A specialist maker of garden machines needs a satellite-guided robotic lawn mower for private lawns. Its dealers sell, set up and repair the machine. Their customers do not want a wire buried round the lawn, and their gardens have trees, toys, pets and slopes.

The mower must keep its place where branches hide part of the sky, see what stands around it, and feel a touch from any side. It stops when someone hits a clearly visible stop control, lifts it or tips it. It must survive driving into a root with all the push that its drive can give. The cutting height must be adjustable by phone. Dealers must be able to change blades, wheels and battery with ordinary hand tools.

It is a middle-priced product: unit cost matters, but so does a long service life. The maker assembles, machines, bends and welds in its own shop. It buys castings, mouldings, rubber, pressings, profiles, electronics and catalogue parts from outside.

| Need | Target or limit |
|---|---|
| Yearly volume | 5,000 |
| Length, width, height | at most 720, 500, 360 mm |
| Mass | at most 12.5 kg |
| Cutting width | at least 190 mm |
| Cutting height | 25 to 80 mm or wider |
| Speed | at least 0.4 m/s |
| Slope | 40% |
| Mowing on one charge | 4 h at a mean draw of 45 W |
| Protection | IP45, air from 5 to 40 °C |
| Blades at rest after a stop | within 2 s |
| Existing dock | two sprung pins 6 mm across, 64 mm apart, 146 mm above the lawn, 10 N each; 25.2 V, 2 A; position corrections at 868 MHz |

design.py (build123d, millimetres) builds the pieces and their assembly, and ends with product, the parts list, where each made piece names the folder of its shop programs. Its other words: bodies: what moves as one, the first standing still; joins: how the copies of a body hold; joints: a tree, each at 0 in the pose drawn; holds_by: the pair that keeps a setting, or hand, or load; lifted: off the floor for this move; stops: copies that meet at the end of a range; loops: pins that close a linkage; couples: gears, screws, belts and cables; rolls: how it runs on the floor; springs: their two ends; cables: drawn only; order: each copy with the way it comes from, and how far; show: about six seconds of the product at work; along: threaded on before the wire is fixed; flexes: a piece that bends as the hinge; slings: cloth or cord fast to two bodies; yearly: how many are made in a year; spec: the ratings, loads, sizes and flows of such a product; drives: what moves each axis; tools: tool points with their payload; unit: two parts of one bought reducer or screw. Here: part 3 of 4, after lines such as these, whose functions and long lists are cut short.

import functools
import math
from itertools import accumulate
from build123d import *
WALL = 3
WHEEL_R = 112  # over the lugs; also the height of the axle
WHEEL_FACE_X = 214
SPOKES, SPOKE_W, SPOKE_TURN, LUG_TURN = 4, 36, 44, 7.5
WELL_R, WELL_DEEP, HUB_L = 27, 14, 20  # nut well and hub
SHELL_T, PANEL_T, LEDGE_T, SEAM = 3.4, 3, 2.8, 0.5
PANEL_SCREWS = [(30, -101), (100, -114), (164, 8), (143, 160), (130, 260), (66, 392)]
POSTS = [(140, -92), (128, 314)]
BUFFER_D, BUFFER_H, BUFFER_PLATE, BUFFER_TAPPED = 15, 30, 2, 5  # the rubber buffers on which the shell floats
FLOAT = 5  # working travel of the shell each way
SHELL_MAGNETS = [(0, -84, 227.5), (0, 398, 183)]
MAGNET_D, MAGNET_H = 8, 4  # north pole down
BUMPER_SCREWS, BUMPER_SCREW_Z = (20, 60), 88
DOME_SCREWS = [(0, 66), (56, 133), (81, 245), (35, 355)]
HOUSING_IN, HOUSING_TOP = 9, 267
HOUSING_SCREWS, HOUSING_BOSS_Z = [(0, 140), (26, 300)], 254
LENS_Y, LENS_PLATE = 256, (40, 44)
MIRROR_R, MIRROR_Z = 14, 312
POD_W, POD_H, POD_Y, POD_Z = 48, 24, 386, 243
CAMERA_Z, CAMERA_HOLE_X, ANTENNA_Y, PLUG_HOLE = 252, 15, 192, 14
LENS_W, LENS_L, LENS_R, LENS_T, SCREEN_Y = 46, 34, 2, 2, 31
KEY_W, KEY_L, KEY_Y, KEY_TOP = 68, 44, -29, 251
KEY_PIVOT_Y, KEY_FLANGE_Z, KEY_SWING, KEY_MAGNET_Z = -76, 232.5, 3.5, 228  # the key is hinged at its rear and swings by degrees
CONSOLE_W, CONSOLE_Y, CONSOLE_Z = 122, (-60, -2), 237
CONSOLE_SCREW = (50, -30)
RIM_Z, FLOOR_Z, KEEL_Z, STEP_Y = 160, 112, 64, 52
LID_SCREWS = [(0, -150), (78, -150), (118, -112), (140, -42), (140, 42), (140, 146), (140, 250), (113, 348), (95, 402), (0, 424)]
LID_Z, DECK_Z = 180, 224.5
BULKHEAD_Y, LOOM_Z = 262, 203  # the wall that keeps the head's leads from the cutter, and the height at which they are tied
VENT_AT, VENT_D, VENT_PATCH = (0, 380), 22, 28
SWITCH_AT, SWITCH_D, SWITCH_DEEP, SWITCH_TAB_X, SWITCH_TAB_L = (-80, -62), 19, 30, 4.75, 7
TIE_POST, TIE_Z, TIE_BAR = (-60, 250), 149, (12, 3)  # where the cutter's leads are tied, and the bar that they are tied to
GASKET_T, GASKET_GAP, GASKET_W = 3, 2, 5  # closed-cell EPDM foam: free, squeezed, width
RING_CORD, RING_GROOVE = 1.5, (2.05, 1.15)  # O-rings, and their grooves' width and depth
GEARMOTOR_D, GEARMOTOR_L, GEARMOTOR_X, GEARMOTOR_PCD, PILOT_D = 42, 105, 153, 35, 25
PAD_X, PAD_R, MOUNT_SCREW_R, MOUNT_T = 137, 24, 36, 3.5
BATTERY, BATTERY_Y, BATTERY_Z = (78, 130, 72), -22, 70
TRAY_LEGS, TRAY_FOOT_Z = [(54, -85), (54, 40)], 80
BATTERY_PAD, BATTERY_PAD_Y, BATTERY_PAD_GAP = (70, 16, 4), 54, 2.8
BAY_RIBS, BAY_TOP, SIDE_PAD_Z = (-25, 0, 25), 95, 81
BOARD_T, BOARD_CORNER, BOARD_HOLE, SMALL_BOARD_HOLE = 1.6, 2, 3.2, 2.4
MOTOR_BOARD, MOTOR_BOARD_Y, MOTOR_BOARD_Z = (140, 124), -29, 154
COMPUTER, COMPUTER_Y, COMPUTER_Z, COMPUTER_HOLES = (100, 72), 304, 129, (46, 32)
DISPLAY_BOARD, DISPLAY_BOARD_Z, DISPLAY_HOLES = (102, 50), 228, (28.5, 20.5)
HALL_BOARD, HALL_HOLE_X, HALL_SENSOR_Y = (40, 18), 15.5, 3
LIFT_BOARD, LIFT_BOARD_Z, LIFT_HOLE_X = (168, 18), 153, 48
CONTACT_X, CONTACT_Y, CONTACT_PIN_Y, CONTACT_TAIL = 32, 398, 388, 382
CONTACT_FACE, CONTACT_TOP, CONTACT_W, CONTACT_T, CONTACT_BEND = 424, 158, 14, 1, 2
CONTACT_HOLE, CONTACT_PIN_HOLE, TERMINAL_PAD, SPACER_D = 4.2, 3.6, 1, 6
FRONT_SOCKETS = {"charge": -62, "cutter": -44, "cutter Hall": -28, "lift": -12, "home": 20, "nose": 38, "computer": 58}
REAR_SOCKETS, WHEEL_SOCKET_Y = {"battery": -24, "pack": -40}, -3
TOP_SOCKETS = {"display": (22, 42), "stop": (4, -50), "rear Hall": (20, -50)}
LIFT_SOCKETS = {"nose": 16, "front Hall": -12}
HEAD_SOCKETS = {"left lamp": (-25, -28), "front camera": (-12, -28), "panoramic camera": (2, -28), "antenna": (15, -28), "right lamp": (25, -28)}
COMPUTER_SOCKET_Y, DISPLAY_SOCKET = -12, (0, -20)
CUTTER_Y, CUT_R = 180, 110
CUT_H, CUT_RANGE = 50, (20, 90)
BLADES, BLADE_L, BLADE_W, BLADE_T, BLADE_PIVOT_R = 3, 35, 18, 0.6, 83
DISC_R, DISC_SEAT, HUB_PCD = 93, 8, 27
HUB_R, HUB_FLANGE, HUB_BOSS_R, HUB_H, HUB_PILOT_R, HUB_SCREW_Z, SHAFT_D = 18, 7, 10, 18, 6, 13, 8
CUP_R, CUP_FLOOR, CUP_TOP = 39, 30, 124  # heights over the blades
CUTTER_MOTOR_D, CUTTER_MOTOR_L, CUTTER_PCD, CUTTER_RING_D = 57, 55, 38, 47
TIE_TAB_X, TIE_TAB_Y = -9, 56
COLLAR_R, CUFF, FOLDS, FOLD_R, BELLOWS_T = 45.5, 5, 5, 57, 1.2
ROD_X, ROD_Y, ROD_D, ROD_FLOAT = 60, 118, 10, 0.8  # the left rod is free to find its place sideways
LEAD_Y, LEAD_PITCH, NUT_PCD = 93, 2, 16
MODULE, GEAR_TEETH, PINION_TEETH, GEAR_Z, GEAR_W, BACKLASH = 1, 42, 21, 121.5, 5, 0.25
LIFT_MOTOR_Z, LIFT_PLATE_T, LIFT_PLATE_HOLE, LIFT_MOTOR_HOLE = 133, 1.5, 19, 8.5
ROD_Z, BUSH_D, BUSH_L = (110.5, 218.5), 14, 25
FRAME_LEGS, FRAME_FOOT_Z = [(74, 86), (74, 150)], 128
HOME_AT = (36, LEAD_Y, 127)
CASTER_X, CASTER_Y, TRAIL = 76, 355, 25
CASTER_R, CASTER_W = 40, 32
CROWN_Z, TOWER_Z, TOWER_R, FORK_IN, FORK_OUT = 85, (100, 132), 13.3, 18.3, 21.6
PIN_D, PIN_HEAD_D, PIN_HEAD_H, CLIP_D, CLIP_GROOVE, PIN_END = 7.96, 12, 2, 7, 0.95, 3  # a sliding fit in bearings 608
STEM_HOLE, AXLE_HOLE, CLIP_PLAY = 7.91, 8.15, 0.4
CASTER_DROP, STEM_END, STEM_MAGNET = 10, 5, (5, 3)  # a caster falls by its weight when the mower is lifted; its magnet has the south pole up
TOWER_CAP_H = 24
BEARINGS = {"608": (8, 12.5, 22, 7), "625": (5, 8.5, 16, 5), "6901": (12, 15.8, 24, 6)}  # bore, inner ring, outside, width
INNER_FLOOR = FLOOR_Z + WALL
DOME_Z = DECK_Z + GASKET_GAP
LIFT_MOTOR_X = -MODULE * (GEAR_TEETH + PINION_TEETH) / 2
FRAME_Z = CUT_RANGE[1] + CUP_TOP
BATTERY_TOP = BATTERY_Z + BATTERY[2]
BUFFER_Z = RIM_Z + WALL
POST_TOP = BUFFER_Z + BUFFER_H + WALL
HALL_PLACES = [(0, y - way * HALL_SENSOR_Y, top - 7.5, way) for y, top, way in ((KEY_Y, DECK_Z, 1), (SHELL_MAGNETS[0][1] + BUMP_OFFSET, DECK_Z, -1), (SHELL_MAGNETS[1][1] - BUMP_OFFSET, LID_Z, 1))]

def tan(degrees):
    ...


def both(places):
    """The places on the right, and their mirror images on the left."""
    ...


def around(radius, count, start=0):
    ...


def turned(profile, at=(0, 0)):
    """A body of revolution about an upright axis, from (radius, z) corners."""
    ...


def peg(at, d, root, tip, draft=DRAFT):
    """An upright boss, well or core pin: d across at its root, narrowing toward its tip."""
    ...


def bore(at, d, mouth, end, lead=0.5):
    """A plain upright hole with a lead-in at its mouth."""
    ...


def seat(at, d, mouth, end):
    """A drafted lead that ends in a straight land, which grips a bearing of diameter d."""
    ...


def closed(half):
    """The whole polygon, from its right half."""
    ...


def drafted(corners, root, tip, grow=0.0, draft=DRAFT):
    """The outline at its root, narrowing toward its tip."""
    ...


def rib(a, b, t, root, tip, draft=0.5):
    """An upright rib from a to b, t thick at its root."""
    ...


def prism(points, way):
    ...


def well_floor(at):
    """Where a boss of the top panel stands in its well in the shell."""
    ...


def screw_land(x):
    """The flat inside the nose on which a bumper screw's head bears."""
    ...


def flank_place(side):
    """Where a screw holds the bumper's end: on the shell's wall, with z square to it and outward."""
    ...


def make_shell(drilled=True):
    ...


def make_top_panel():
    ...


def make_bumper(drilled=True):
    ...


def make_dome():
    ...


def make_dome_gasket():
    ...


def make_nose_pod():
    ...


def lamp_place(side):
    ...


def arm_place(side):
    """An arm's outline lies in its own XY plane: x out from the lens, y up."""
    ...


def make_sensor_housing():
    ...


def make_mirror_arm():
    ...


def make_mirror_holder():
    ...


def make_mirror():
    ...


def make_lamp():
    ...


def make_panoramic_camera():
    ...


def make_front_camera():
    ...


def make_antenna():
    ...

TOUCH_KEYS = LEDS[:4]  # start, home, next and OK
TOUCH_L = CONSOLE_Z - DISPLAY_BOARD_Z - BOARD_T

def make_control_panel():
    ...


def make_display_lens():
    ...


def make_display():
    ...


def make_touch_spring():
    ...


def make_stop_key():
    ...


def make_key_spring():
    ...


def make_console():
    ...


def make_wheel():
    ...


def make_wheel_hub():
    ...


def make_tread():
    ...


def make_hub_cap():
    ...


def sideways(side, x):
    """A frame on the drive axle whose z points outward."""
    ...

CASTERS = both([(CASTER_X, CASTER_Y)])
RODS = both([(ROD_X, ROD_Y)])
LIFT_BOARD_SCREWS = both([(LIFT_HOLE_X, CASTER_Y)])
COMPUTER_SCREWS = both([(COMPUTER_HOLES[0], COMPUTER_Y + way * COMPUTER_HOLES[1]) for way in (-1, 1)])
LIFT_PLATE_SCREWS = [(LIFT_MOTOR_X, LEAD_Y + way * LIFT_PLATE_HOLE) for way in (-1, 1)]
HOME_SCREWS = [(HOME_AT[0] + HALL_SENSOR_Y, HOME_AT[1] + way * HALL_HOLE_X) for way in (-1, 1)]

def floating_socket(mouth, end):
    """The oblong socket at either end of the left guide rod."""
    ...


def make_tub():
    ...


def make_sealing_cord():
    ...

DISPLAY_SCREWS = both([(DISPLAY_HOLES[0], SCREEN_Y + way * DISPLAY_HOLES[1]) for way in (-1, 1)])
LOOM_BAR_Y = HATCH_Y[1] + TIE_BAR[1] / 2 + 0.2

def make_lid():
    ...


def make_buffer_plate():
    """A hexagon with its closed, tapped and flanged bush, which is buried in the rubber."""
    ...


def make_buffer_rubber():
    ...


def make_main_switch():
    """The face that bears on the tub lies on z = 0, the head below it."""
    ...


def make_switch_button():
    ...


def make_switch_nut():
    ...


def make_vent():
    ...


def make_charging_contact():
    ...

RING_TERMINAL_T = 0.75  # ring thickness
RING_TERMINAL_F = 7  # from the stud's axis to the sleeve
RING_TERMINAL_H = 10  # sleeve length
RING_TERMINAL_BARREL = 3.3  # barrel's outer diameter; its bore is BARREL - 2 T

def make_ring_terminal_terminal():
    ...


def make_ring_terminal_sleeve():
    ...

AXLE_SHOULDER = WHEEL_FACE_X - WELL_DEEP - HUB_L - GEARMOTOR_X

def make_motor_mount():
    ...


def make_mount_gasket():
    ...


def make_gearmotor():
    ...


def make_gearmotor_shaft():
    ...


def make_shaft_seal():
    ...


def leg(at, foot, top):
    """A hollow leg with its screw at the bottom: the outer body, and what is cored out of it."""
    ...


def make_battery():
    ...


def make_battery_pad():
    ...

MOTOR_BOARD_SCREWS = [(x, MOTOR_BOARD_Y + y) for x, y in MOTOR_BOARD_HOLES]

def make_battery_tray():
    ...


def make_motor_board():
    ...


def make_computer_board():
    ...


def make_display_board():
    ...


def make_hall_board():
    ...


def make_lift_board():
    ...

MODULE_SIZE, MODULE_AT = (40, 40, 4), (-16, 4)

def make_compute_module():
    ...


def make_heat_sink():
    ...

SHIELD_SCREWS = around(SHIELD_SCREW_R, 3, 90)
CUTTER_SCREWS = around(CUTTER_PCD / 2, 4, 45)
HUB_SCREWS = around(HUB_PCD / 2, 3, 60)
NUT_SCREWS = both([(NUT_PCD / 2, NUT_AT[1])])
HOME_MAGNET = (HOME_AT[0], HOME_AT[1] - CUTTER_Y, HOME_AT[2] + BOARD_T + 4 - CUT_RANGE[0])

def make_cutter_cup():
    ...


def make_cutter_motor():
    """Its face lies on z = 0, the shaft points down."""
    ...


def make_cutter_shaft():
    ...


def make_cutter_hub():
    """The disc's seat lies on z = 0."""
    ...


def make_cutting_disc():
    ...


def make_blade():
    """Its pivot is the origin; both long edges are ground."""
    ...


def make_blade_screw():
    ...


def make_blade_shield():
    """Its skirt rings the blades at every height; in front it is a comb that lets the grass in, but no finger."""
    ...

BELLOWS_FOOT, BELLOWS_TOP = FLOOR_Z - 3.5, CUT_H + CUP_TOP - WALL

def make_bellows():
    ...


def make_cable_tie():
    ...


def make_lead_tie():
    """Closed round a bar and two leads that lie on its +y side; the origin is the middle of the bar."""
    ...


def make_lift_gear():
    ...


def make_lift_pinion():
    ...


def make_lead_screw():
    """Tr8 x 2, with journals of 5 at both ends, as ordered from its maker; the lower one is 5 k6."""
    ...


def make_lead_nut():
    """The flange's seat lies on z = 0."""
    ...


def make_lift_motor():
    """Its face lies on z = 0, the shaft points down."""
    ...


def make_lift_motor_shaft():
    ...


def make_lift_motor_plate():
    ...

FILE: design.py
def make_lift_frame():
    top, legs = FRAME_Z + WALL, [leg(p, FRAME_FOOT_Z, FRAME_Z + WALL) for p in both(FRAME_LEGS)]
    (x, rear), (_, front) = FRAME_LEGS
    shape = closed([(x + 9.5, rear - 11, 10), (x + 9.5, front + 11, 10), (x - 14, front + 11, 10), (ROD_X - 14, ROD_Y + 12, 14)])
    with BuildPart() as frame:
        add(drafted(shape, FRAME_Z, top + 3))
        add(drafted(shape, top + 3, top, -2.4), mode=Mode.SUBTRACT)
        add([body for body, _ in legs] + [peg(p, ROD_D + 6.4, top, ROD_Z[1] + 2.4) for p in RODS])
        add([rib((side * x, rear), (side * x, front), 2.6, FRAME_Z, FRAME_Z - 50) for side in (1, -1)])  # webs that brace the legs against a blow on the shield
        add([room for _, rooms in legs for room in rooms] + [bore(RODS[0], ROD_D + 0.1, FRAME_Z, ROD_Z[1] + 0.4), floating_socket(FRAME_Z, ROD_Z[1] + 0.4)], mode=Mode.SUBTRACT)
        add([bore((0, LEAD_Y), 5.2, FRAME_Z, top, 0.3), *(peg((x, LEAD_Y), 6.6, FRAME_Z, top, 0) for x, _ in NUT_SCREWS)], mode=Mode.SUBTRACT)
    return frame.part


def make_guide_rod():
    with BuildPart() as rod:
        Cylinder(ROD_D / 2, ROD_Z[1] - ROD_Z[0], align=(Align.CENTER, Align.CENTER, Align.MIN))
        chamfer(rod.edges().filter_by(GeomType.CIRCLE), 0.5)
    return rod.part


def make_guide_bush():
    return washer(ROD_D + 0.05, BUSH_D, BUSH_L)


# ---------------------------------------------------------------- casters: on the stem's axis, z = 0 on the lawn


def fork_holes(reach=30):
    return [Location((0, -TRAIL, CASTER_R), (0, way * 90, 0)) * peg((0, 0), AXLE_HOLE, FORK_IN - 2, reach, 0) for way in (1, -1)]


def make_caster_fork():
    top, back, nose, low = CROWN_Z + 3.5, -TRAIL - 12, 14, CASTER_R - 10
    lean = lambda z: (z - CASTER_R) * tan(0.55)
    with BuildPart() as fork:
        # The side view, narrowing down to the axle, less the room for the wheel
        with BuildSketch(Plane.YZ):
            with BuildLine():
                Polyline((-TRAIL - 10, CASTER_R), (back, top), (nose, top), (nose - 0.1, CROWN_Z - 3), (-TRAIL + 8, CASTER_R - 6))
                ThreePointArc((-TRAIL + 8, CASTER_R - 6), (-TRAIL, low), (-TRAIL - 10, CASTER_R))
            make_face()
        extrude(amount=FORK_OUT + 2, both=True)
        add(prism([(x * (FORK_OUT - 0.1 + lean(z)), -50, z) for x, z in ((1, top), (-1, top), (-1, low - 1), (1, low - 1))], (0, 80, 0)), mode=Mode.INTERSECT)
        add(prism([(x * (FORK_IN - lean(z) - less), -50, z) for x, z, less in ((1, CROWN_Z - 1.5, 0), (1, CROWN_Z, 1.5), (-1, CROWN_Z, 1.5), (-1, CROWN_Z - 1.5, 0), (-1, low - 1, 0), (1, low - 1, 0))], (0, 80, 0)), mode=Mode.SUBTRACT)
        add(turned([(0, top), (7.6, top), (7.4, TOWER_Z[0] - 1.5), (6, TOWER_Z[0] - 1.5), (5.9, TOWER_Z[0]), (0, TOWER_Z[0])]))
        add([rib((0, 0), end, 2.4, top, top + 7) for end in ((20, 0), (-20, 0), (14, back + 5), (-14, back + 5))])
        add([bore((0, 0), STEM_HOLE, CROWN_Z, TOWER_Z[0]), *fork_holes()], mode=Mode.SUBTRACT)
    return fork.part


def pin_profile(grip, beyond=PIN_END):
    """A headed pin from z = 0 under its head, with the groove of an E-clip DIN 6799 7 after the grip."""
    r, end = PIN_D / 2, grip + CLIP_GROOVE + beyond
    return [(0, -PIN_HEAD_H), (PIN_HEAD_D / 2 - 0.4, -PIN_HEAD_H), (PIN_HEAD_D / 2, 0.4 - PIN_HEAD_H), (PIN_HEAD_D / 2, 0), (r, 0), (r, grip), (CLIP_D / 2, grip), (CLIP_D / 2, grip + CLIP_GROOVE),
            (r, grip + CLIP_GROOVE), (r, end - 0.6), (r - 0.6, end), (0, end)]


STEM_GRIP, AXLE_GRIP = TOWER_Z[1] - CROWN_Z + CASTER_DROP, 2 * FORK_OUT + CLIP_PLAY
STEM_L, STEM_POCKET = STEM_GRIP + CLIP_GROOVE + STEM_END, STEM_MAGNET[0] + 0.1


def make_caster_stem():
    with BuildPart() as stem:
        add(turned(pin_profile(STEM_GRIP, STEM_END)))
        r, floor = STEM_POCKET / 2, STEM_L - STEM_MAGNET[1]
        add(turned([(0, STEM_L), (r, STEM_L), (r, floor), (0, floor - r / tan(59))]), mode=Mode.SUBTRACT)
    return stem.part


def make_caster_axle():
    with BuildPart() as axle:
        add(turned(pin_profile(AXLE_GRIP)))
    return axle.part


CASTER_HUB = FORK_IN - 1.3

def make_caster_wheel():
    """Its axis is z; a bearing 608 sits in each side."""
    r, half, hub = CASTER_R, CASTER_W / 2, CASTER_HUB
    with BuildPart() as wheel:
        with BuildSketch(Plane.XZ):
            with BuildLine():
                ThreePointArc((r, 0), (r - 0.4, half / 2), (r - 1.4, half - 1))
                Polyline((r - 1.4, half - 1), (r - 2.4, half), (r - 3.8, half), (r - 4.1, 1.4), (13.7, 1.4), (13.4, hub), (10, hub), (9.7, 0), (r, 0))
            make_face()
        revolve()
        add(seat((0, 0), BEARINGS["608"][2], hub, hub - 7), mode=Mode.SUBTRACT)
        mirror(about=Plane.XY)
    return wheel.part


def make_tower_cap():
    """Its mouth lies on z = 0."""
    r, h = TOWER_R - 0.2, TOWER_CAP_H
    with BuildPart() as cap:
        add(turned([(r, 0), (r + 1.4, 0), (r + 1.4, h + 0.4), (r + 0.4, h + 1.4), (0, h + 1.4), (0, h), (r, h)]))
    return cap.part


# ---------------------------------------------------------------- standard parts


def cross_recess(d, top, deep):
    arm = prism([(-0.5 * d, -0.09 * d, top), (0.5 * d, -0.09 * d, top), (0.15 * d, -0.09 * d, top - deep), (-0.15 * d, -0.09 * d, top - deep)], (0, 0.18 * d, 0))
    return [arm, Rot(0, 0, 90) * arm]


def tapping_screw(d, length):
    r, h = 0.95 * d, 0.83 * d
    with BuildPart() as screw:
        add(turned([(0, -length), (0.1 * d, -length), (d / 2, 0.8 * d - length), (d / 2, 0), (r, 0), (r, 0.55 * h), (0.65 * r, h), (0, h)]))
        add(cross_recess(d, h, 0.7 * h), mode=Mode.SUBTRACT)
    return screw.part


def shank(d, length):
    return [(0, -length), (0.39 * d, -length), (d / 2, 0.12 * d - length), (d / 2, 0)]


def pan_screw(d, length):
    r, h = {3: (2.8, 2.4), 4: (4, 3.1)}[d]
    with BuildPart() as screw:
        add(turned([*shank(d, length), (r, 0), (r, 0.45 * h), (0.6 * r, h), (0, h)]))
        add(cross_recess(d, h, 0.7 * h), mode=Mode.SUBTRACT)
    return screw.part


def socket_screw(profile, across, deep):
    with BuildPart() as screw:
        add(turned(profile))
        with BuildSketch(Plane.XY.offset(profile[-1][1])):
            RegularPolygon(across / 2, 6, major_radius=False)
        extrude(amount=-deep, mode=Mode.SUBTRACT)
    return screw.part


def lock_nut(d, across, body, height):
    with BuildPart() as nut:
        with BuildSketch():
            RegularPolygon(across / 2, 6, major_radius=False)
        extrude(amount=body)
        add(turned([(0, body), (0.47 * across, body), (0.4 * across, height), (0, height)]))
        add(peg((0, 0), d, 0, height, 0), mode=Mode.SUBTRACT)
    return nut.part


def washer(inside, outside, thick):
    with BuildPart() as part:
        with BuildSketch():
            Circle(outside / 2)
            Circle(inside / 2, mode=Mode.SUBTRACT)
        extrude(amount=thick)
    return part.part


def bearing(name):
    """The inner and the outer ring."""
    inside, middle, outside, width = BEARINGS[name]
    with BuildPart() as outer:
        add(turned([(middle / 2 + 0.03, 0.3), (outside / 2 - 1.5, 0.3), (outside / 2 - 1.5, 0), (outside / 2, 0), (outside / 2, width), (outside / 2 - 1.5, width), (outside / 2 - 1.5, width - 0.3), (middle / 2 + 0.03, width - 0.3)]))
    return washer(inside, middle, width), outer.part


def make_e_clip():
    with BuildPart() as clip:
        with BuildSketch():
            Circle(7)
            Circle(CLIP_D / 2, mode=Mode.SUBTRACT)
            Polygon((0, -2.5), (8, -3.9), (8, 3.9), (0, 2.5), align=None, mode=Mode.SUBTRACT)
        extrude(amount=0.9)
    return clip.part


def make_blade_insert():
    with BuildPart() as insert:
        add(turned([(2, -6), (2.5, -6), (2.5, 0), (2, 0)]))
    return insert.part


def o_ring(inside):
    """Its middle plane is z = 0."""
    with BuildPart() as seal:
        Torus((inside + RING_CORD) / 2, RING_CORD / 2)
    return seal.part


def make_magnet(d=MAGNET_D, h=MAGNET_H):
    with BuildPart() as magnet:
        Cylinder(d / 2, h, align=(Align.CENTER, Align.CENTER, Align.MIN))
    return magnet.part


# ---------------------------------------------------------------- places

DOWN = Rot(180, 0, 0)
SIDES = (1, -1)
CUTTER = Pos(0, CUTTER_Y, CUT_H)
MOTOR_FACE = CUP_FLOOR + WALL
TERMINAL_Z = INNER_FLOOR + TERMINAL_PAD
LIFT_MOTOR = Pos(LIFT_MOTOR_X, LEAD_Y, LIFT_MOTOR_Z)
COMPUTER_AT = Pos(0, COMPUTER_Y, COMPUTER_Z)
FLANK_WALL = SHELL_T + 0.02
MODULE_PLACE = COMPUTER_AT * Pos(*MODULE_AT, BOARD_T)


def on(places, z, turn=Location()):
    return [Pos(p[0], p[1], z) * turn for p in places]


def wheel_place(side):
    return sideways(side, WHEEL_FACE_X) * Rot(0, 0, SPOKE_TURN)


def shaft_place(side):
    return sideways(side, GEARMOTOR_X) * Rot(0, 0, SPOKE_TURN)


PACK_SIDES = ((1, 0, 0), (-1, 0, 0), (0, 1, 0), (0, -1, 0))


def side_pad_place(i, j, _):
    return Plane((i * BATTERY[0] / 2, BATTERY_Y + j * BATTERY[1] / 2, SIDE_PAD_Z), x_dir=(-j, i, 0), z_dir=(i, j, 0)).location


def caster_axle_place(at, x):
    return Location((at[0] + x, at[1] - TRAIL, CASTER_R), (0, 90, 0))


if __name__ == "__main__":
    wheel, tread, cap, mount, mount_gasket = make_wheel(), make_tread(), make_hub_cap(), make_motor_mount(), make_mount_gasket()
    gearmotor, gearmotor_shaft, seal = make_gearmotor(), make_gearmotor_shaft(), make_shaft_seal()
    fork, stem, axle, caster_wheel, clip = make_caster_fork(), make_caster_stem(), make_caster_axle(), make_caster_wheel(), make_e_clip()
    buffer_plate, buffer_rubber, contact, hall, magnet = make_buffer_plate(), make_buffer_rubber(), make_charging_contact(), make_hall_board(), make_magnet()
    hub, pad, tower_cap, lead_tie = make_wheel_hub(), make_battery_pad(), make_tower_cap(), make_lead_tie()
    terminal, sleeve = make_ring_terminal_terminal(), make_ring_terminal_sleeve()
    touch_spring, stem_magnet = make_touch_spring(), make_magnet(*STEM_MAGNET)
    arm, lamp, rod, bush = make_mirror_arm(), make_lamp(), make_guide_rod(), make_guide_bush()
    blade, blade_screw, insert = make_blade(), make_blade_screw(), make_blade_insert()
    wheel_inner, wheel_outer = bearing("6901")
    caster_inner, caster_outer = bearing("608")
    lead_inner, lead_outer = bearing("625")
    lid_screw, mount_screw, body_screw = tapping_screw(4.2, 16), tapping_screw(4.2, 13), tapping_screw(3.5, 13)
    small_screw, bumper_screw, board_screw = tapping_screw(2.9, 9.5), tapping_screw(2.2, 9.5), tapping_screw(2.2, 6.5)
    m3_screw, buffer_screw, m4_screw, contact_screw = pan_screw(3, 6), pan_screw(4, 8), pan_screw(4, 10), pan_screw(4, 12)
    gearbox_screw = socket_screw([*shank(4, 10), (3.5, 0), (3.5, 3.6), (3.15, 4), (0, 4)], 3, 2.2)
    disc_screw = socket_screw([*shank(4, 10), (3.8, 0), (3.8, 0.4), (3, 1.5), (1.6, 2.2), (0, 2.2)], 2.5, 1.4)
    set_screw = socket_screw([*shank(5, 6), (0, 0)], 2.5, 2.3)
    wheel_nut, wheel_washer, contact_nut, shim = lock_nut(8, 13, 6.8, 9.2), washer(8.4, 24, 2), lock_nut(4, 7, 3.2, 5), washer(8.1, 14, 1)
    buffer_washer, spacer, contact_ring = washer(4.3, 9, 0.8), washer(4.2, SPACER_D, WALL + TERMINAL_PAD), o_ring(SPACER_D)
    stem_spacer = washer(8.2, 11, TOWER_Z[1] - TOWER_Z[0] - 14)

    wheel_bearings = [sideways(side, GEARMOTOR_X + 2 + 6 * k) for side in SIDES for k in range(2)]
    stem_bearings = [Pos(*p, z) for p in CASTERS for z in (TOWER_Z[0], TOWER_Z[1] - 7)]
    roller_bearings = [caster_axle_place(p, x) for p in CASTERS for x in (CASTER_HUB - 7, -CASTER_HUB)]
    contacts, posts = both([(CONTACT_X, CONTACT_Y)]), both(POSTS)
    blades = [CUTTER * Rot(0, 0, k * 360 / BLADES) * Pos(BLADE_PIVOT_R, 0) for k in range(BLADES)]

    assembly = Compound(children=[
        Location() * make_tub(),  # Tub-1
        Location() * make_sealing_cord(),  # Sealing cord-1
        Location() * make_lid(),  # Lid-1
        *[p * lid_screw for p in on(both(LID_SCREWS), RIM_Z + WALL)],  # Lid screw
        Pos(*VENT_AT, INNER_FLOOR) * make_vent(),  # Vent-1
        *[Pos(x, 0) * contact for x, _ in contacts],  # Charging contact
        *[p * spacer for p in on(contacts, FLOOR_Z)],  # Contact spacer
        *[p * contact_ring for p in on(contacts, FLOOR_Z + RING_GROOVE[1] / 2)],  # Contact seal
        *[p * contact_screw for p in on(contacts, FLOOR_Z - CONTACT_T, DOWN)],  # Contact screw
        *[p * terminal for p in on(contacts, TERMINAL_Z, Rot(0, 0, -90))],  # Ring terminal
        *[p * sleeve for p in on(contacts, TERMINAL_Z, Rot(0, 0, -90))],  # Terminal sleeve
        *[p * contact_nut for p in on(contacts, TERMINAL_Z + RING_TERMINAL_T)],  # Contact nut
        Pos(*SWITCH_AT, KEEL_Z) * make_main_switch(),  # Main switch-1
        Pos(*SWITCH_AT, KEEL_Z) * make_switch_button(),  # Switch button-1
        Pos(*SWITCH_AT, KEEL_Z - RING_GROOVE[1] / 2) * o_ring(SWITCH_D),  # Switch seal-1
        Pos(*SWITCH_AT, KEEL_Z + WALL) * make_switch_nut(),  # Switch nut-1

        Location() * make_shell(),  # Shell-1
        Location() * make_top_panel(),  # Top panel-1
        Location() * make_bumper(),  # Bumper-1
        *[Pos(*p, well_floor(p) - 2.5) * DOWN * body_screw for p in both(PANEL_SCREWS)],  # Panel screw
        *[Location((x, screw_land(x), BUMPER_SCREW_Z), (90, 0, 0)) * bumper_screw for x, in both((x,) for x in BUMPER_SCREWS)],  # Bumper screw
        *[flank_place(side).location * Pos(0, 0, -FLANK_WALL) * DOWN * bumper_screw for side in SIDES],  # Bumper screw
        *[p * buffer_rubber for p in on(posts, BUFFER_Z)],  # Buffer
        *[p * buffer_plate for p in on(posts, BUFFER_Z) + on(posts, BUFFER_Z + BUFFER_H, DOWN)],  # Buffer plate
        *[p * buffer_washer for p in on(posts, RIM_Z, DOWN) + on(posts, POST_TOP)],  # Buffer washer
        *[p * Pos(0, 0, 0.8) * buffer_screw for p in on(posts, RIM_Z, DOWN) + on(posts, POST_TOP)],  # Buffer screw
        *[Pos(*p) * magnet for p in SHELL_MAGNETS],  # Magnet
        Pos(0, KEY_Y, KEY_MAGNET_Z) * magnet,  # Magnet
        CUTTER * Pos(*HOME_MAGNET) * magnet,  # Magnet

        Location() * make_dome(),  # Dome-1
        Pos(0, 0, DECK_Z) * make_dome_gasket(),  # Dome gasket-1
        *[p * small_screw for p in on(both(DOME_SCREWS), DOME_Z + WALL)],  # Dome screw
        Location() * make_nose_pod(),  # Nose pod-1
        Location((0, POD_Y - 2, POD_Z), (-90, 0, 0)) * make_front_camera(),  # Front camera-1
        Location() * make_sensor_housing(),  # Sensor housing-1
        *[p * small_screw for p in on(both(HOUSING_SCREWS), HOUSING_BOSS_Z - 2.5, DOWN)],  # Housing screw
        *[arm_place(side) * arm for side in SIDES],  # Mirror arm
        Pos(0, LENS_Y, MIRROR_Z) * make_mirror_holder(),  # Mirror holder-1
        Pos(0, LENS_Y, MIRROR_Z) * make_mirror(),  # Mirror-1
        *[lamp_place(side) * lamp for side in SIDES],  # Lamp
        Pos(0, LENS_Y, CAMERA_Z) * make_panoramic_camera(),  # Panoramic camera-1
        *[p * small_screw for p in on(both([(CAMERA_HOLE_X, LENS_Y)]), CAMERA_Z - BOARD_T, DOWN)],  # Camera screw
        Pos(0, ANTENNA_Y, HOUSING_TOP - 2.5) * make_antenna(),  # Antenna-1

        Location() * make_control_panel(),  # Control panel-1
        Pos(0, SCREEN_Y, CONSOLE_Z) * make_display_lens(),  # Display lens-1
        Pos(0, SCREEN_Y, DISPLAY_BOARD_Z) * make_display_board(),  # Display board-1
        Pos(0, SCREEN_Y, DISPLAY_BOARD_Z + BOARD_T) * make_display(),  # Display-1
        *[p * board_screw for p in on(DISPLAY_SCREWS, DISPLAY_BOARD_Z, DOWN)],  # Display screw
        *[p * touch_spring for p in on(TOUCH_KEYS, CONSOLE_Z - TOUCH_L)],  # Touch spring
        Location() * make_stop_key(),  # Stop key-1
        Pos(0, KEY_Y, DECK_Z) * make_key_spring(),  # Key spring-1
        Location() * make_console(),  # Console-1
        *[p * small_screw for p in on(both([CONSOLE_SCREW]), DECK_Z + 2.5)],  # Console screw
        *[Location((x, y, z - BOARD_T), (0, 0, 90 - 90 * way)) * hall for x, y, z, way in HALL_PLACES],  # Hall board
        Pos(HALL_SENSOR_Y, 0) * Location(HOME_AT, (0, 0, 90)) * hall,  # Hall board
        *[Pos(x + way * HALL_HOLE_X, y, z - BOARD_T) * DOWN * board_screw for x, y, z, _ in HALL_PLACES for way in SIDES],  # Hall screw
        *[p * board_screw for p in on(HOME_SCREWS, HOME_AT[2] + BOARD_T)],  # Hall screw

        *[wheel_place(side) * wheel for side in SIDES],  # Wheel
        *[wheel_place(side) * Rot(0, 0, LUG_TURN) * tread for side in SIDES],  # Tread
        *[wheel_place(side) * Pos(0, 0, -WELL_DEEP - HUB_L) * hub for side in SIDES],  # Wheel hub
        *[wheel_place(side) * cap for side in SIDES],  # Hub cap
        *[wheel_place(side) * Pos(0, 0, -WELL_DEEP) * wheel_washer for side in SIDES],  # Wheel washer
        *[wheel_place(side) * Pos(0, 0, 2 - WELL_DEEP) * wheel_nut for side in SIDES],  # Wheel nut
        *[sideways(side, PAD_X) * mount for side in SIDES],  # Motor mount
        *[sideways(side, PAD_X - (GASKET_GAP + GASKET_T) / 2) * mount_gasket for side in SIDES],  # Mount gasket
        *[sideways(side, PAD_X + MOUNT_T) * Pos(*p) * mount_screw for side in SIDES for p in around(MOUNT_SCREW_R, 4, 45)],  # Mount screw
        *[sideways(side, GEARMOTOR_X) * gearmotor for side in SIDES],  # Gearmotor
        *[shaft_place(side) * gearmotor_shaft for side in SIDES],  # Gearmotor shaft
        *[sideways(side, GEARMOTOR_X + MOUNT_T) * Pos(*p) * gearbox_screw for side in SIDES for p in around(GEARMOTOR_PCD / 2, 4)],  # Gearbox screw
        *[p * wheel_inner for p in wheel_bearings],  # Wheel bearing inner ring
        *[p * wheel_outer for p in wheel_bearings],  # Wheel bearing outer ring
        *[sideways(side, GEARMOTOR_X + 22) * DOWN * seal for side in SIDES],  # Shaft seal

        Pos(0, BATTERY_Y, BATTERY_Z) * make_battery(),  # Battery-1
        *[Pos(0, BATTERY_Y + way * BATTERY_PAD_Y, BATTERY_TOP) * pad for way in SIDES],  # Battery pad
        *[side_pad_place(*way) * pad for way in PACK_SIDES],  # Battery pad
        Location() * make_battery_tray(),  # Battery tray-1
        *[p * body_screw for p in on(both(TRAY_LEGS), TRAY_FOOT_Z + WALL)],  # Tray screw
        Pos(0, MOTOR_BOARD_Y, MOTOR_BOARD_Z) * make_motor_board(),  # Motor board-1
        *[p * small_screw for p in on(MOTOR_BOARD_SCREWS, MOTOR_BOARD_Z + BOARD_T)],  # Board screw
        COMPUTER_AT * make_computer_board(),  # Computer board-1
        *[p * small_screw for p in on(COMPUTER_SCREWS, COMPUTER_Z + BOARD_T)],  # Board screw
        Pos(0, CASTER_Y, LIFT_BOARD_Z + BOARD_T) * DOWN * make_lift_board(),  # Lift board-1
        *[p * small_screw for p in on(LIFT_BOARD_SCREWS, LIFT_BOARD_Z + BOARD_T)],  # Board screw
        MODULE_PLACE * make_compute_module(),  # Compute module-1
        MODULE_PLACE * Pos(0, 0, MODULE_SIZE[2]) * make_heat_sink(),  # Heat sink-1

        CUTTER * make_cutter_cup(),  # Cutter cup-1
        CUTTER * Pos(0, 0, MOTOR_FACE) * make_cutter_motor(),  # Cutter motor-1
        CUTTER * Pos(0, 0, MOTOR_FACE) * make_cutter_shaft(),  # Cutter shaft-1
        CUTTER * Pos(0, 0, MOTOR_FACE - RING_GROOVE[1] / 2) * o_ring(CUTTER_RING_D),  # Cutter seal-1
        *[CUTTER * p * m4_screw for p in on(CUTTER_SCREWS, CUP_FLOOR, DOWN)],  # Cutter screw
        CUTTER * Pos(0, 0, DISC_SEAT) * make_cutter_hub(),  # Cutter hub-1
        CUTTER * Location((SHAFT_D / 2 + 5.5, 0, DISC_SEAT + HUB_SCREW_Z), (0, 90, 0)) * set_screw,  # Set screw-1
        CUTTER * make_cutting_disc(),  # Cutting disc-1
        *[CUTTER * p * disc_screw for p in on(HUB_SCREWS, DISC_SEAT - WALL, DOWN)],  # Disc screw
        *[p * Pos(0, 0, BLADE_T + 0.4) * DOWN * insert for p in blades],  # Blade insert
        *[p * blade for p in blades],  # Blade
        *[p * DOWN * blade_screw for p in blades],  # Blade screw
        CUTTER * make_blade_shield(),  # Blade shield-1
        *[CUTTER * p * body_screw for p in on(SHIELD_SCREWS, CUP_FLOOR - 2.5, DOWN)],  # Shield screw
        Pos(0, CUTTER_Y) * make_bellows(),  # Bellows-1
        Pos(0, CUTTER_Y, BELLOWS_TOP - CUFF / 2) * make_cable_tie(),  # Bellows tie-1
        Location((*TIE_POST, TIE_Z), (0, 0, -90)) * lead_tie,  # Lead tie
        CUTTER * Location((TIE_TAB_X, TIE_TAB_Y, CUP_TOP - WALL / 2), (90, 0, 0)) * lead_tie,  # Lead tie
        Location((0, LOOM_BAR_Y, LOOM_Z), (0, 0, 180)) * lead_tie,  # Lead tie
        *[p * rod for p in on(RODS, ROD_Z[0])],  # Guide rod
        *[p * bush for p in on(RODS, CUT_H + CUP_TOP - BUSH_L)],  # Guide bush
        Pos(0, LEAD_Y) * make_lead_screw(),  # Lead screw-1
        Pos(0, LEAD_Y, BELLOWS_TOP) * make_lead_nut(),  # Lead nut-1
        *[CUTTER * p * m3_screw for p in on(NUT_SCREWS, CUP_TOP)],  # Nut screw
        Pos(0, LEAD_Y, GEAR_Z - 5.5) * lead_inner,  # Lead bearing inner ring-1
        Pos(0, LEAD_Y, GEAR_Z - 5.5) * lead_outer,  # Lead bearing outer ring-1
        Pos(0, LEAD_Y, GEAR_Z) * make_lift_gear(),  # Lift gear-1
        Location((LIFT_MOTOR_X, LEAD_Y, GEAR_Z), (0, 0, 180)) * make_lift_pinion(),  # Lift pinion-1
        LIFT_MOTOR * make_lift_motor(),  # Lift motor-1
        LIFT_MOTOR * Rot(0, 0, 180) * make_lift_motor_shaft(),  # Lift motor shaft-1
        LIFT_MOTOR * Pos(0, 0, -LIFT_PLATE_T) * make_lift_motor_plate(),  # Lift motor plate-1
        *[LIFT_MOTOR * Pos(0, way * LIFT_MOTOR_HOLE, -LIFT_PLATE_T) * DOWN * m3_screw for way in SIDES],  # Lift motor screw
        *[p * body_screw for p in on(LIFT_PLATE_SCREWS, LIFT_MOTOR_Z)],  # Plate screw
        Location() * make_lift_frame(),  # Lift frame-1
        *[p * body_screw for p in on(both(FRAME_LEGS), FRAME_FOOT_Z + WALL)],  # Frame screw

        *[Pos(*p) * fork for p in CASTERS],  # Caster fork
        *[p * stem for p in on(CASTERS, CROWN_Z)],  # Caster stem
        *[p * clip for p in on(CASTERS, CROWN_Z + STEM_GRIP + 0.02)],  # Stem clip
        *[p * stem_magnet for p in on(CASTERS, CROWN_Z + STEM_L - STEM_MAGNET[1])],  # Stem magnet
        *[p * tower_cap for p in on(CASTERS, TOWER_Z[1] - 6.5)],  # Tower cap
        *[p * caster_inner for p in stem_bearings],  # Stem bearing inner ring
        *[p * caster_outer for p in stem_bearings],  # Stem bearing outer ring
        *[p * stem_spacer for p in on(CASTERS, TOWER_Z[0] + 7)],  # Stem spacer
        *[caster_axle_place(p, 0) * caster_wheel for p in CASTERS],  # Caster wheel
        *[caster_axle_place(p, -FORK_OUT) * axle for p in CASTERS],  # Caster axle
        *[caster_axle_place(p, FORK_OUT + CLIP_PLAY + 0.02) * clip for p in CASTERS],  # Axle clip
        *[caster_axle_place(p, x) * shim for p in CASTERS for x in (CASTER_HUB, -CASTER_HUB - 1)],  # Caster shim
        *[p * caster_inner for p in roller_bearings],  # Roller bearing inner ring
        *[p * caster_outer for p in roller_bearings],  # Roller bearing outer ring
    ])


def copies(name, *numbers):
    """Copies by number; one number alone gives that many."""
    return [f"{name}-{k}" for k in (range(1, numbers[0] + 1) if len(numbers) == 1 else numbers)]


def made(name, material, finish, **more):
    return {name: {"folder": name.lower().replace(" ", "_"), "material": material, "finish": finish, **more}}


def unit(name, material, finish, grams, **more):
    return {"bought": name, "material": material, "finish": finish, "grams": grams, **more}


def thread(d, pitch, start, end, male=False):
    return {"male": male, "d": d, "pitch": pitch, "from": list(start), "to": list(end)}


def put(names, way=None, travel=30, **more):
    return {"put": [names] if isinstance(names, str) else names, **({"from": list(way), "travel": travel} if way else {}), **more}


def rings(name, k):
    return [f"{name} bearing inner ring-{k}", f"{name} bearing outer ring-{k}"]


ABOVE, BELOW = (0, 0, 1), (0, 0, -1)
GEARMOTOR = "brushless planetary gear motor 42 mm, 24 V 25 W, 75:1, 48 rpm, 3.3 N m, with Hall sensors"
CUTTER_MOTOR = "brushless motor 57 mm, 24 V 88 W, 2800 rpm, 0.3 N m, sealed shaft, with Hall sensors"
LIFT_GEARMOTOR = "DC gear motor 25 mm, 24 V 2 W, 240 rpm, 0.06 N m, with encoder"
LEAD_SCREW = "lead screw Tr8 x 2 with flanged brass nut"
BUFFER = "rubber buffer mount 15 x 30 M4, hexagon plates with tapped holes, 40 Shore A"
MAIN_SWITCH = "sealed latching push switch 19 mm, 24 V 20 A, IP67"
RING_TERMINAL = "crimp ring terminal M4, red, 0.5-1.5 mm2"
BLACK, GREY, SLATE = "#1d1d20 plastic", "#a9a6a3 plastic", "#4a5358 plastic"
UPPER = range(5, 9)  # the buffers' plates, washers and screws on the shell's side
PAIR = ((1, 1, "right"), (2, -1, "left"))
POST_NECKS = (BUFFER_Z + BUFFER_TAPPED - 1, BUFFER_Z + BUFFER_H - BUFFER_TAPPED + 1)
POST_LEAN = round(math.degrees(math.asin(FLOAT / (POST_NECKS[1] - POST_NECKS[0]))), 1)


def caster_steps(k):
    a, b = 2 * k - 1, 2 * k
    return [
        {"group": f"roller {k}", "steps": [put(f"Caster wheel-{k}"), put(rings("Roller", a), (1, 0, 0), 15), put(rings("Roller", b), (-1, 0, 0), 15)]},
        {"group": f"caster {k}", "steps": [put(f"Caster fork-{k}"), put(f"Caster stem-{k}", BELOW, 120), put(f"Stem magnet-{k}", ABOVE, 10), put(f"@roller {k}", BELOW, 70), put(copies("Caster shim", a, b), path=[[0, 0, -70]]),
                                           put(f"Caster axle-{k}", (-1, 0, 0), 55), put(f"Axle clip-{k}", ABOVE, 12)]},
        put(rings("Stem", a), BELOW, 60), put(f"Stem spacer-{k}", ABOVE, 50), put(rings("Stem", b), ABOVE, 50), put(f"@caster {k}", BELOW, 95), put(f"Stem clip-{k}", path=[[-12, 0, 0], [0, 0, 40]]), put(f"Tower cap-{k}", ABOVE, 40),
    ]


def drive_steps(k, side):
    """A sleeve through the seal's open seat backs the inner rings while the shaft is pressed in; the seal goes on last, over a thimble."""
    out, back, four_ = (side, 0, 0), (-side, 0, 0), range(4 * k - 3, 4 * k + 1)
    return [
        {"group": f"drive {k}", "steps": [put(f"Motor mount-{k}"), put(rings("Wheel", 2 * k), back, 45), put(rings("Wheel", 2 * k - 1), back, 40), put([f"Gearmotor-{k}", f"Gearmotor shaft-{k}"], back, 90),
                                          put(copies("Gearbox screw", *four_), out, 35), put(f"Shaft seal-{k}", out, 50), put(f"Mount gasket-{k}", back, 100)]},
        put(f"@drive {k}", out, 110), put(copies("Mount screw", *four_), out, 20),
    ]


def wheel_steps(k, side):
    out = (side, 0, 0)
    return [{"group": f"wheel {k}", "steps": [put(f"Wheel-{k}"), put(f"Tread-{k}", in_place="poured")]},  # injected round the wheel in a second mould
            put(f"Wheel hub-{k}", out, 45), put(f"@wheel {k}", out, 60), put(f"Wheel washer-{k}", out, 25), put(f"Wheel nut-{k}", out, 25), put(f"Hub cap-{k}", out, 15)]


def route(corners, d, body="chassis"):
    """Points and directions along straight runs joined by bends of a good three diameters."""
    corners = [Vector(p) for p in corners]
    ways = [(b - a).normalized() for a, b in zip(corners, corners[1:])]
    points = [(corners[0], ways[0])]
    for corner, before, after in zip(corners[1:], ways, ways[1:]):
        back = 3.3 * d * tan(before.get_angle(after) / 2)
        points += [(corner - before * back, before), (corner + after * back, after)]
    return [[body, [round(v, 2) for v in p], [round(v, 3) for v in way]] for p, way in (*points, (corners[-1], ways[-1]))]


def cable(d, colour, *corners):
    return {"d": d, "finish": f"{colour} rubber", "through": route(corners, d)}


SOCKET_Z, CHANNEL_Z = MOTOR_BOARD_Z + BOARD_T + 3, INNER_FLOOR + 10
FRONT_EDGE, REAR_EDGE = (MOTOR_BOARD_Y + way * MOTOR_BOARD[1] / 2 for way in SIDES)


def front_socket(name, lane):
    return [(FRONT_SOCKETS[name], y, SOCKET_Z) for y in (FRONT_EDGE - 1, lane)]


def top_socket(name, z):
    x, y = TOP_SOCKETS[name]
    return [(x, MOTOR_BOARD_Y + y, height) for height in (SOCKET_Z + 3, z)]


def head_socket(name, z, height=6):
    x, y = HEAD_SOCKETS[name]
    return [(x, COMPUTER_Y + y, level) for level in (COMPUTER_Z + BOARD_T + height, z)]


def hall_socket(k, reach):
    x, y, z, way = HALL_PLACES[k]
    return [(x, y - way * out, z + 1.5) for out in (reach, HALL_BOARD[1] / 2 - 1)]


def rear_socket(x, lane):
    return [(x, y, SOCKET_Z) for y in (REAR_EDGE + 1, lane)]


def pack_end(x, lane):
    return [(x, y, BATTERY_Z + BATTERY[2] / 2) for y in (lane, BATTERY_Y - BATTERY[1] / 2)]


def switch_tab(way, z):
    return [(SWITCH_AT[0] + way * SWITCH_TAB_X, SWITCH_AT[1], height) for height in (z, KEEL_Z + SWITCH_DEEP + SWITCH_TAB_L)]


def battery_leads():
    """Minus, and the lead for charge and thermistor, run straight to the board; plus runs through the main switch."""
    plus, minus, sense = REAR_SOCKETS["battery"] + 2.5, REAR_SOCKETS["battery"] - 2.5, REAR_SOCKETS["pack"]
    (outer, _, _), (inner, _, _) = (switch_tab(way, 0)[0] for way in (-1, 1))
    return [cable(2.8, "black", *rear_socket(minus, -109), *pack_end(minus, -109)),
            cable(2.8, "red", *pack_end(-33, -114)[::-1], (outer, -114, 122), *switch_tab(-1, 122)),
            cable(2.8, "red", *rear_socket(plus, -120), (inner, -120, 136), *switch_tab(1, 136)),
            cable(3, "white", *rear_socket(sense, -104), (-12, -104, 130), *pack_end(-12, -104))]


def wheel_lead(side):
    y, end = MOTOR_BOARD_Y + WHEEL_SOCKET_Y, GEARMOTOR_X - GEARMOTOR_L + 5
    return cable(4, "black", *((side * x, v, z) for x, v, z in ((MOTOR_BOARD[0] / 2 - 1, y, SOCKET_Z), (98, y, SOCKET_Z), (98, -42, WHEEL_R), (end, -42, WHEEL_R), (end, 1 - GEARMOTOR_D / 2, WHEEL_R))))


def channel(name, lane, x):
    """From a front socket down into the channel between fence and wall."""
    return [*front_socket(name, lane), (x, lane, SOCKET_Z), (x, 110, CHANNEL_Z), (x, 215, CHANNEL_Z)]

def cutter_lead(name, d, colour, lane, x, beside):
    """Along the left wall to its tie, through a hanging loop that takes up the height's travel, and under a second tie over the cup's rim."""
    off = (TIE_BAR[1] + d) / 2 + 0.1
    down, y, over = TIE_POST[0] + off, TIE_POST[1] - beside, TIE_TAB_X + beside
    rim, top, back = CUT_H + CUP_TOP - WALL / 2 + off, CUT_H + MOTOR_FACE + CUTTER_MOTOR_L - 3, CUTTER_Y + TIE_TAB_Y + 18
    fixed = route([*channel(name, lane, x), (x, y, TIE_Z + 18), (down, y, TIE_Z + 18), (down, y, TIE_Z - 3)], d)
    moving = route([(over, back, rim - 15), (over, back, rim), (over, CUTTER_Y + 16, rim), (over, CUTTER_Y + 16, top)], d, "carriage")
    return {"d": d, "finish": f"{colour} rubber", "through": fixed + moving}


def charge_lead(side, colour, x):
    plug, z = FRONT_SOCKETS["charge"] + 1.25 * side, TERMINAL_Z + RING_TERMINAL_BARREL / 2
    return cable(2.2, colour, (plug, FRONT_EDGE - 1, SOCKET_Z), (plug, 45 + 1.25 * side, SOCKET_Z), (x, 45 + 1.25 * side, SOCKET_Z), (x, 110, CHANNEL_Z), (x, 255, CHANNEL_Z), (-75, 294 - 2 * side, z + 3),
                 (side * CONTACT_X, 306 - 4 * side, z + 3), (side * CONTACT_X, 366, z), (side * CONTACT_X, CONTACT_Y - RING_TERMINAL_F - RING_TERMINAL_H, z))


def head_lead(name, d, colour, beside, turn_z, *rest, height=6):
    """From its socket up to the loom that is tied to the lid, and through the hatch."""
    y = LOOM_BAR_Y - TIE_BAR[1] / 2 - 2.1
    return cable(d, colour, *head_socket(name, 160, height), (beside, y, LOOM_Z - 12), (beside, y, turn_z), *rest)


def lamp_lead(side, name):
    back, behind = ((lamp_place(side) * Pos(0, 0, z)).position for z in (-5.9, -14))
    return head_lead(f"{name} lamp", 1.8, "white", side * 5, 230, (side * 30, 286, 243), behind, back)


def lift_socket(name, z):
    return [(LIFT_SOCKETS[name], CASTER_Y, level) for level in (LIFT_BOARD_Z + BOARD_T + 6, z)]


# Rails
#   VBAT    21.6 V from the 6S pack through its own 15 A fuse, the main switch and the motor board's 15 A fuse; 2 A when mowing, 14 A at the most.
#   VCUT    8 A for the cutter, and
#   VDRIVE  5 A for wheels and lift: each from VBAT through one pole of the stop relay. At rest each pole lays its rail on a 2.2 ohm brake resistor.
#   Charge  25.2 V, 2 A from the dock through the two contacts, a 3 A fuse, a diode and a transistor into the pack's own charge lead, ahead of the
#           main switch. The transistor is off unless the controller finds the pack between 0 and 45 C and not full.
#   +5V     3 A from the motor board's step-down converter: computer, cameras, lamps, relay coil, buzzer, Lift board, the motors' Hall sensors.
#   +3V3    0.8 A from a regulator on each of the two boards: controller, display, touch keys, Hall boards; RTK receiver, radio, inertial sensor.
# Loads
#   Wheel motors, 1.2 A, chopped at 2.4 A by a shunt and comparator: one DRV8313 each with an enable for each phase, eight-core lead with the Hall signals.
#   Cutter motor, 4 A, chopped at 8 A: one DRV8873 for each phase, three-core lead, and five cores for its Hall sensors.
#   Lift motor, limited to 0.2 A: DRV8871, six-core lead with its encoder. Hall board 4 marks the lowest height.
#   Stop: a latch holds the relay in. It is cleared, without the controller, by either sensor of Hall board 1 under the stop key, by both casters
#         dropping (Lift board, seven-core lead) or by the tilt sensor; only the start key sets it again, and only if the controller agrees.
#         A key sensor gives 1.1 V at rest and 0.5 V with the key down; anything outside 0.9 to 1.4 V stops, so a lost magnet or a broken core does too.
#         The motors then brake through the drivers' diodes: the cutter with 7 A in under 2 s, each wheel with 2.4 A. The stop lead's plug fits no other socket.
#   Bump: Hall boards 2 and 3, to the controller, the front one by way of the Lift board. Display board with the four touch keys: twelve-core lead.
#   Computer board: six-core lead for 5 V and the serial link; two USB leads to the cameras, coax with a screwed plug to the antenna, two lamp leads.
# The leads that end on the lid are 150 longer than they are drawn, so that the lid can be laid aside
CABLES = [
    *battery_leads(),
    *[wheel_lead(side) for side in SIDES],
    cutter_lead("cutter", 4, "black", 54, -104, -2.5), cutter_lead("cutter Hall", 3, "grey", 62, -97, 2.5),
    charge_lead(1, "red", -112), charge_lead(-1, "black", -115),
    cable(4, "grey", *front_socket("lift", 56), (FRONT_SOCKETS["lift"], 56, 210), (LIFT_MOTOR_X, LEAD_Y, 210), (LIFT_MOTOR_X, LEAD_Y, LIFT_MOTOR_Z + 62)),
    cable(3.5, "grey", *front_socket("home", 64), (60, 66, 150), *((x, HOME_AT[1], HOME_AT[2] + BOARD_T + 1.5) for x in (60, HOME_AT[0] + HALL_SENSOR_Y + HALL_BOARD[1] / 2 - 1))),
    cable(4, "grey", *channel("nose", 56, 100), (100, 258, 150), (62, 300, 168), (50, 335, 182), *lift_socket("nose", 182)[::-1]),
    cable(3.5, "grey", *lift_socket("front Hall", 196), (-12, 331, 196), (0, 336, HALL_PLACES[2][2] + 1.5), hall_socket(2, 22)[1]),
    cable(4, "black", *channel("computer", 48, 108), (108, 255, CHANNEL_Z), *((x, COMPUTER_Y + COMPUTER_SOCKET_Y, COMPUTER_Z + BOARD_T + 3) for x in (76, COMPUTER[0] / 2 - 1))),
    cable(3.5, "grey", *top_socket("stop", 176), (-6, -53, 196), *hall_socket(0, 21)), cable(3.5, "grey", *top_socket("rear Hall", 176), (8, -56, 196), *hall_socket(1, 21)),
    cable(4.5, "grey", *top_socket("display", 180), *((DISPLAY_SOCKET[0], SCREEN_Y + DISPLAY_SOCKET[1], z) for z in (204, DISPLAY_BOARD_Z - 6))),
    head_lead("front camera", 3, "black", -2.5, POD_Z, (0, 320, POD_Z), (0, POD_Y - 32, POD_Z)),
    head_lead("panoramic camera", 3, "black", 0.6, 232, (0, LENS_Y, 232), (0, LENS_Y, CAMERA_Z - BOARD_T - 3)),
    head_lead("antenna", 1.4, "grey", 3, 238, (24, 262, 240), *((x, ANTENNA_Y, HOUSING_TOP - 13) for x in (24, 13)), height=9.5),
    *[lamp_lead(side, name) for _, side, name in PAIR],
]

product = {
    "name": "Wire-free robotic lawn mower",
    "yearly": 5000,
    "pieces": {
        **made("Shell", "PP", SLATE), **made("Top panel", "ASA", GREY), **made("Bumper", "ASA", "#9ea2aa plastic"),
        **made("Tub", "PP-GF30", BLACK), **made("Lid", "PC-ABS", BLACK), **made("Charging contact", "brass C260", "nickel"),
        **made("Dome", "PC", "clear"), **made("Dome gasket", "foam", "black rubber"), **made("Nose pod", "PC", "clear"), **made("Sensor housing", "PC-ABS", "#26252b plastic"),
        **made("Mirror arm", "PC-ABS", BLACK), **made("Mirror holder", "PC-ABS", BLACK),
        **made("Control panel", "PC", "#848286 plastic"), **made("Display lens", "acrylic", "clear"), **made("Console", "ASA", BLACK), **made("Stop key", "ASA", "#d9342b plastic"),
        **made("Key spring", "stainless steel 304", "stainless steel"), **made("Touch spring", "stainless steel 304", "stainless steel"),
        **made("Wheel", "PP", "#303035 plastic"), **made("Tread", "TPE", "#29292d plastic"), **made("Hub cap", "ASA", "#222225 plastic"), **made("Wheel hub", "stainless steel 420", "stainless steel"),
        **made("Motor mount", "PA6-GF30", BLACK), **made("Mount gasket", "foam", "black rubber"), **made("Battery tray", "PP-GF30", BLACK), **made("Battery pad", "foam", "black rubber"),
        **made("Motor board", "FR4", "green"), **made("Computer board", "FR4", "green"), **made("Display board", "FR4", "green"), **made("Hall board", "FR4", "green"),
        **made("Lift board", "FR4", "green"), **made("Heat sink", "aluminium 6063-T6", "black anodised aluminium"),
        **made("Cutter cup", "PA6-GF30", BLACK), **made("Cutter hub", "aluminium 6061-T6", "aluminium"), **made("Cutting disc", "PA6-GF30", "#38383b plastic"),
        **made("Blade", "stainless steel 420", "stainless steel"), **made("Blade shield", "PP", BLACK), **made("Bellows", "rubber EPDM", "black rubber"),
        **made("Lift frame", "PA6-GF30", BLACK), **made("Lift gear", "acetal (POM)", "white plastic"), **made("Lift pinion", "PA6", "#e4dcc4 plastic"),
        **made("Lift motor plate", "galvanised steel DX51D", "zinc steel"),
        **made("Caster fork", "PA6-GF30", BLACK), **made("Caster wheel", "PP", "#303035 plastic"),
        **made("Caster stem", "stainless steel 304", "stainless steel"), **made("Caster axle", "stainless steel 304", "stainless steel"),

        "Gearmotor": unit(GEARMOTOR, "steel", "steel", 720, threads=[thread(4, 0.7, (*p, 0), (*p, -9)) for p in around(GEARMOTOR_PCD / 2, 4)]),
        "Gearmotor shaft": unit(GEARMOTOR, "stainless steel 420", "steel", 55, threads=[thread(8, 1.25, (0, 0, AXLE_SHOULDER + HUB_L - 1.5), (0, 0, AXLE_SHOULDER + HUB_L + 13.2), True)]),
        "Cutter motor": unit(CUTTER_MOTOR, "aluminium", "aluminium", 580, threads=[thread(4, 0.7, (*p, 0), (*p, 9)) for p in CUTTER_SCREWS]),
        "Cutter shaft": unit(CUTTER_MOTOR, "stainless steel 420", "steel", 15),
        "Lift motor": unit(LIFT_GEARMOTOR, "steel", "zinc steel", 100, threads=[thread(3, 0.5, (0, way * LIFT_MOTOR_HOLE, 0), (0, way * LIFT_MOTOR_HOLE, 6)) for way in SIDES]),
        "Lift motor shaft": unit(LIFT_GEARMOTOR, "steel", "steel", 2),
        "Lead screw": unit(LEAD_SCREW, "stainless steel 304", "stainless steel", 33, threads=[thread(8, LEAD_PITCH, (0, 0, GEAR_Z + GEAR_W), (0, 0, FRAME_Z - 0.3), True)]),
        "Lead nut": unit(LEAD_SCREW, "brass", "brass", 12, threads=[thread(8, LEAD_PITCH, (0, 0, 1.5), (0, 0, -13.5)), *(thread(3, 0.5, (*p, 0), (*p, -3.5)) for p in around(NUT_PCD / 2, 4))]),
        "Guide rod": unit("hardened and ground linear shaft 10 h6 x 108", "hardened shaft steel", "chrome", 66),
        "Guide bush": unit("oil-filled sintered bronze bush 10 x 14 x 25, ISO 2795", "sintered bronze", "bronze", 12.5),
        "Shaft seal": unit("rotary shaft seal 12 x 22 x 7, type AS, nbr", "rubber", "black rubber", 4),
        "Sealing cord": unit("closed-cell silicone foam sealing cord 4.5 mm, joined to a ring", "foam", "grey rubber", 8),
        "Bellows tie": unit("cable tie 3.6 x 370, nylon", "PA6", "white plastic", 1.5, flexible=True),
        "Lead tie": unit("cable tie 2.5 x 100, nylon, 80 N", "PA6", "white plastic", 0.3, flexible=True),
        "Buffer": unit(BUFFER, "rubber NR", "black rubber", 5),
        "Buffer plate": unit(BUFFER, "stainless steel 304", "stainless steel", 3.7, threads=[thread(4, 0.7, (0, 0, 0), (0, 0, BUFFER_TAPPED))]),
        "Tower cap": unit("push-on end cap 26 x 24, EPDM", "rubber EPDM", "black rubber", 4.5),
        "Main switch": unit(MAIN_SWITCH, "stainless steel 304", "stainless steel", 22, threads=[thread(SWITCH_D, 1, (0, 0, 0), (0, 0, 16), True)]),
        "Switch button": unit(MAIN_SWITCH, "stainless steel 304", "stainless steel", 3),
        "Switch nut": unit(MAIN_SWITCH, "stainless steel 304", "stainless steel", 3, threads=[thread(SWITCH_D, 1, (0, 0, 0), (0, 0, 3))]),
        "Contact spacer": unit("round spacer M4 x 4, bore 4.2, outside 6, nickel-plated brass", "brass", "nickel", 0.5),
        "Contact screw": unit("self-sealing pan head screw M4 x 12, with an O-ring under its head", "stainless steel 304", "stainless steel", 2.2, threads=[thread(4, 0.7, (0, 0, 0), (0, 0, -12), True)]),
        "Gearbox screw": unit("self-sealing socket head screw M4 x 10, with an O-ring under its head and a locking patch", "stainless steel 304", "stainless steel", 2, threads=[thread(4, 0.7, (0, 0, 0), (0, 0, -10), True)]),
        "Wheel washer": unit("large or penny washer ISO7093 M8, 24 x 2, stainless", "stainless steel 304", "stainless steel", 6.2),
        "Vent": unit("weldable membrane vent 28 mm, PTFE on a PP backing, IP67", "PP", "white plastic", 0.2),
        "Battery": unit("lithium-ion battery pack 6S4P, 21.6 V 11.6 Ah, with protection board, thermistor, charge lead and 15 A fuse", "PVC", "#1f56c4 plastic", 1440),
        "Ring terminal": unit(RING_TERMINAL, "copper, tinned", "tin", 0.56), "Terminal sleeve": unit(RING_TERMINAL, "pvc", "red plastic", 0.08),
        "Compute module": unit("quad-core Linux system-on-module with neural accelerator and radios, 5 V 5 W", "FR4", "steel", 14),
        "Panoramic camera": unit("USB camera module 5 V 1 W with M12 lens", "FR4", "black plastic", 12),
        "Front camera": unit("USB colour and time-of-flight camera module 5 V 2 W", "PC-ABS", "#3a3940 plastic", 22),
        "Antenna": unit("multi-band active GNSS patch antenna 3.3 V with ground plane", "ceramic", "#cfc6b4 plastic", 60),
        "Lamp": unit("white LED lamp module 5 V 0.5 W", "PC", "#55545c plastic", 4),
        "Mirror": unit("convex mirror 19 mm, aluminised", "glass", "chrome", 2.5),
        "Display": unit("TFT display 1.8 inch, 3.3 V 0.15 W", "glass", "#34363a plastic", 9),
        "Blade screw": unit("mower blade shoulder screw M4 x 7, with a locking patch", "stainless steel 304", "stainless steel", 1.6, threads=[thread(4, 0.7, (0, 0, -BLADE_T - 0.4), (0, 0, -6.8), True)]),
        "Stem spacer": unit("round spacer M8 x 18, bore 8.2, outside 11, stainless", "stainless steel 304", "stainless steel", 6),
        "Caster shim": unit("shim ring 8 x 14 x 1, stainless, DIN 988", "stainless steel 304", "stainless steel", 0.8),
        **{f"{name} bearing {which} ring": unit(f"sealed ball bearing {size}-2RS", "bearing steel 100Cr6", "steel", grams)
           for name, size, *masses in (("Wheel", 6901, 3, 8), ("Stem", 608, 3, 9), ("Roller", 608, 3, 9), ("Lead", 625, 1, 4)) for which, grams in zip(("inner", "outer"), masses)},
        # The machine screws and the set screw are bought with a locking patch
        **{f"{name} screw": {"bought": size, "finish": "stainless steel"} for size, names in {
            "TAPPING 4.2x16": ["Lid"], "TAPPING 4.2x13": ["Mount"], "TAPPING 3.5x13": ["Panel", "Tray", "Shield", "Plate", "Frame"],
            "TAPPING 2.9x9.5": ["Dome", "Housing", "Camera", "Console", "Board"], "TAPPING 2.2x9.5": ["Bumper"], "TAPPING 2.2x6.5": ["Display", "Hall"], "ISO7045 M3x6": ["Nut", "Lift motor"],
            "ISO7045 M4x8": ["Buffer"], "ISO7045 M4x10": ["Cutter"], "ISO7380 M4x10": ["Disc"], "ISO4026 M5x6": ["Set"]}.items() for name in names},
        "Wheel nut": {"bought": "ISO7040 M8", "finish": "stainless steel"}, "Buffer washer": {"bought": "ISO7089 M4", "finish": "stainless steel"}, "Contact nut": {"bought": "ISO10511 M4", "finish": "stainless steel"},
        "Stem clip": {"bought": "DIN6799 7", "finish": "stainless steel"}, "Axle clip": {"bought": "DIN6799 7", "finish": "stainless steel"},
        "Blade insert": {"bought": "INSERT M4x6"}, "Magnet": {"bought": f"MAGNET {MAGNET_D}x{MAGNET_H}"}, "Stem magnet": {"bought": "MAGNET {}x{}".format(*STEM_MAGNET)},
        **{f"{name} seal": {"bought": f"ORING {d}x{RING_CORD}"} for name, d in (("Contact", SPACER_D), ("Switch", SWITCH_D), ("Cutter", CUTTER_RING_D))},
    },
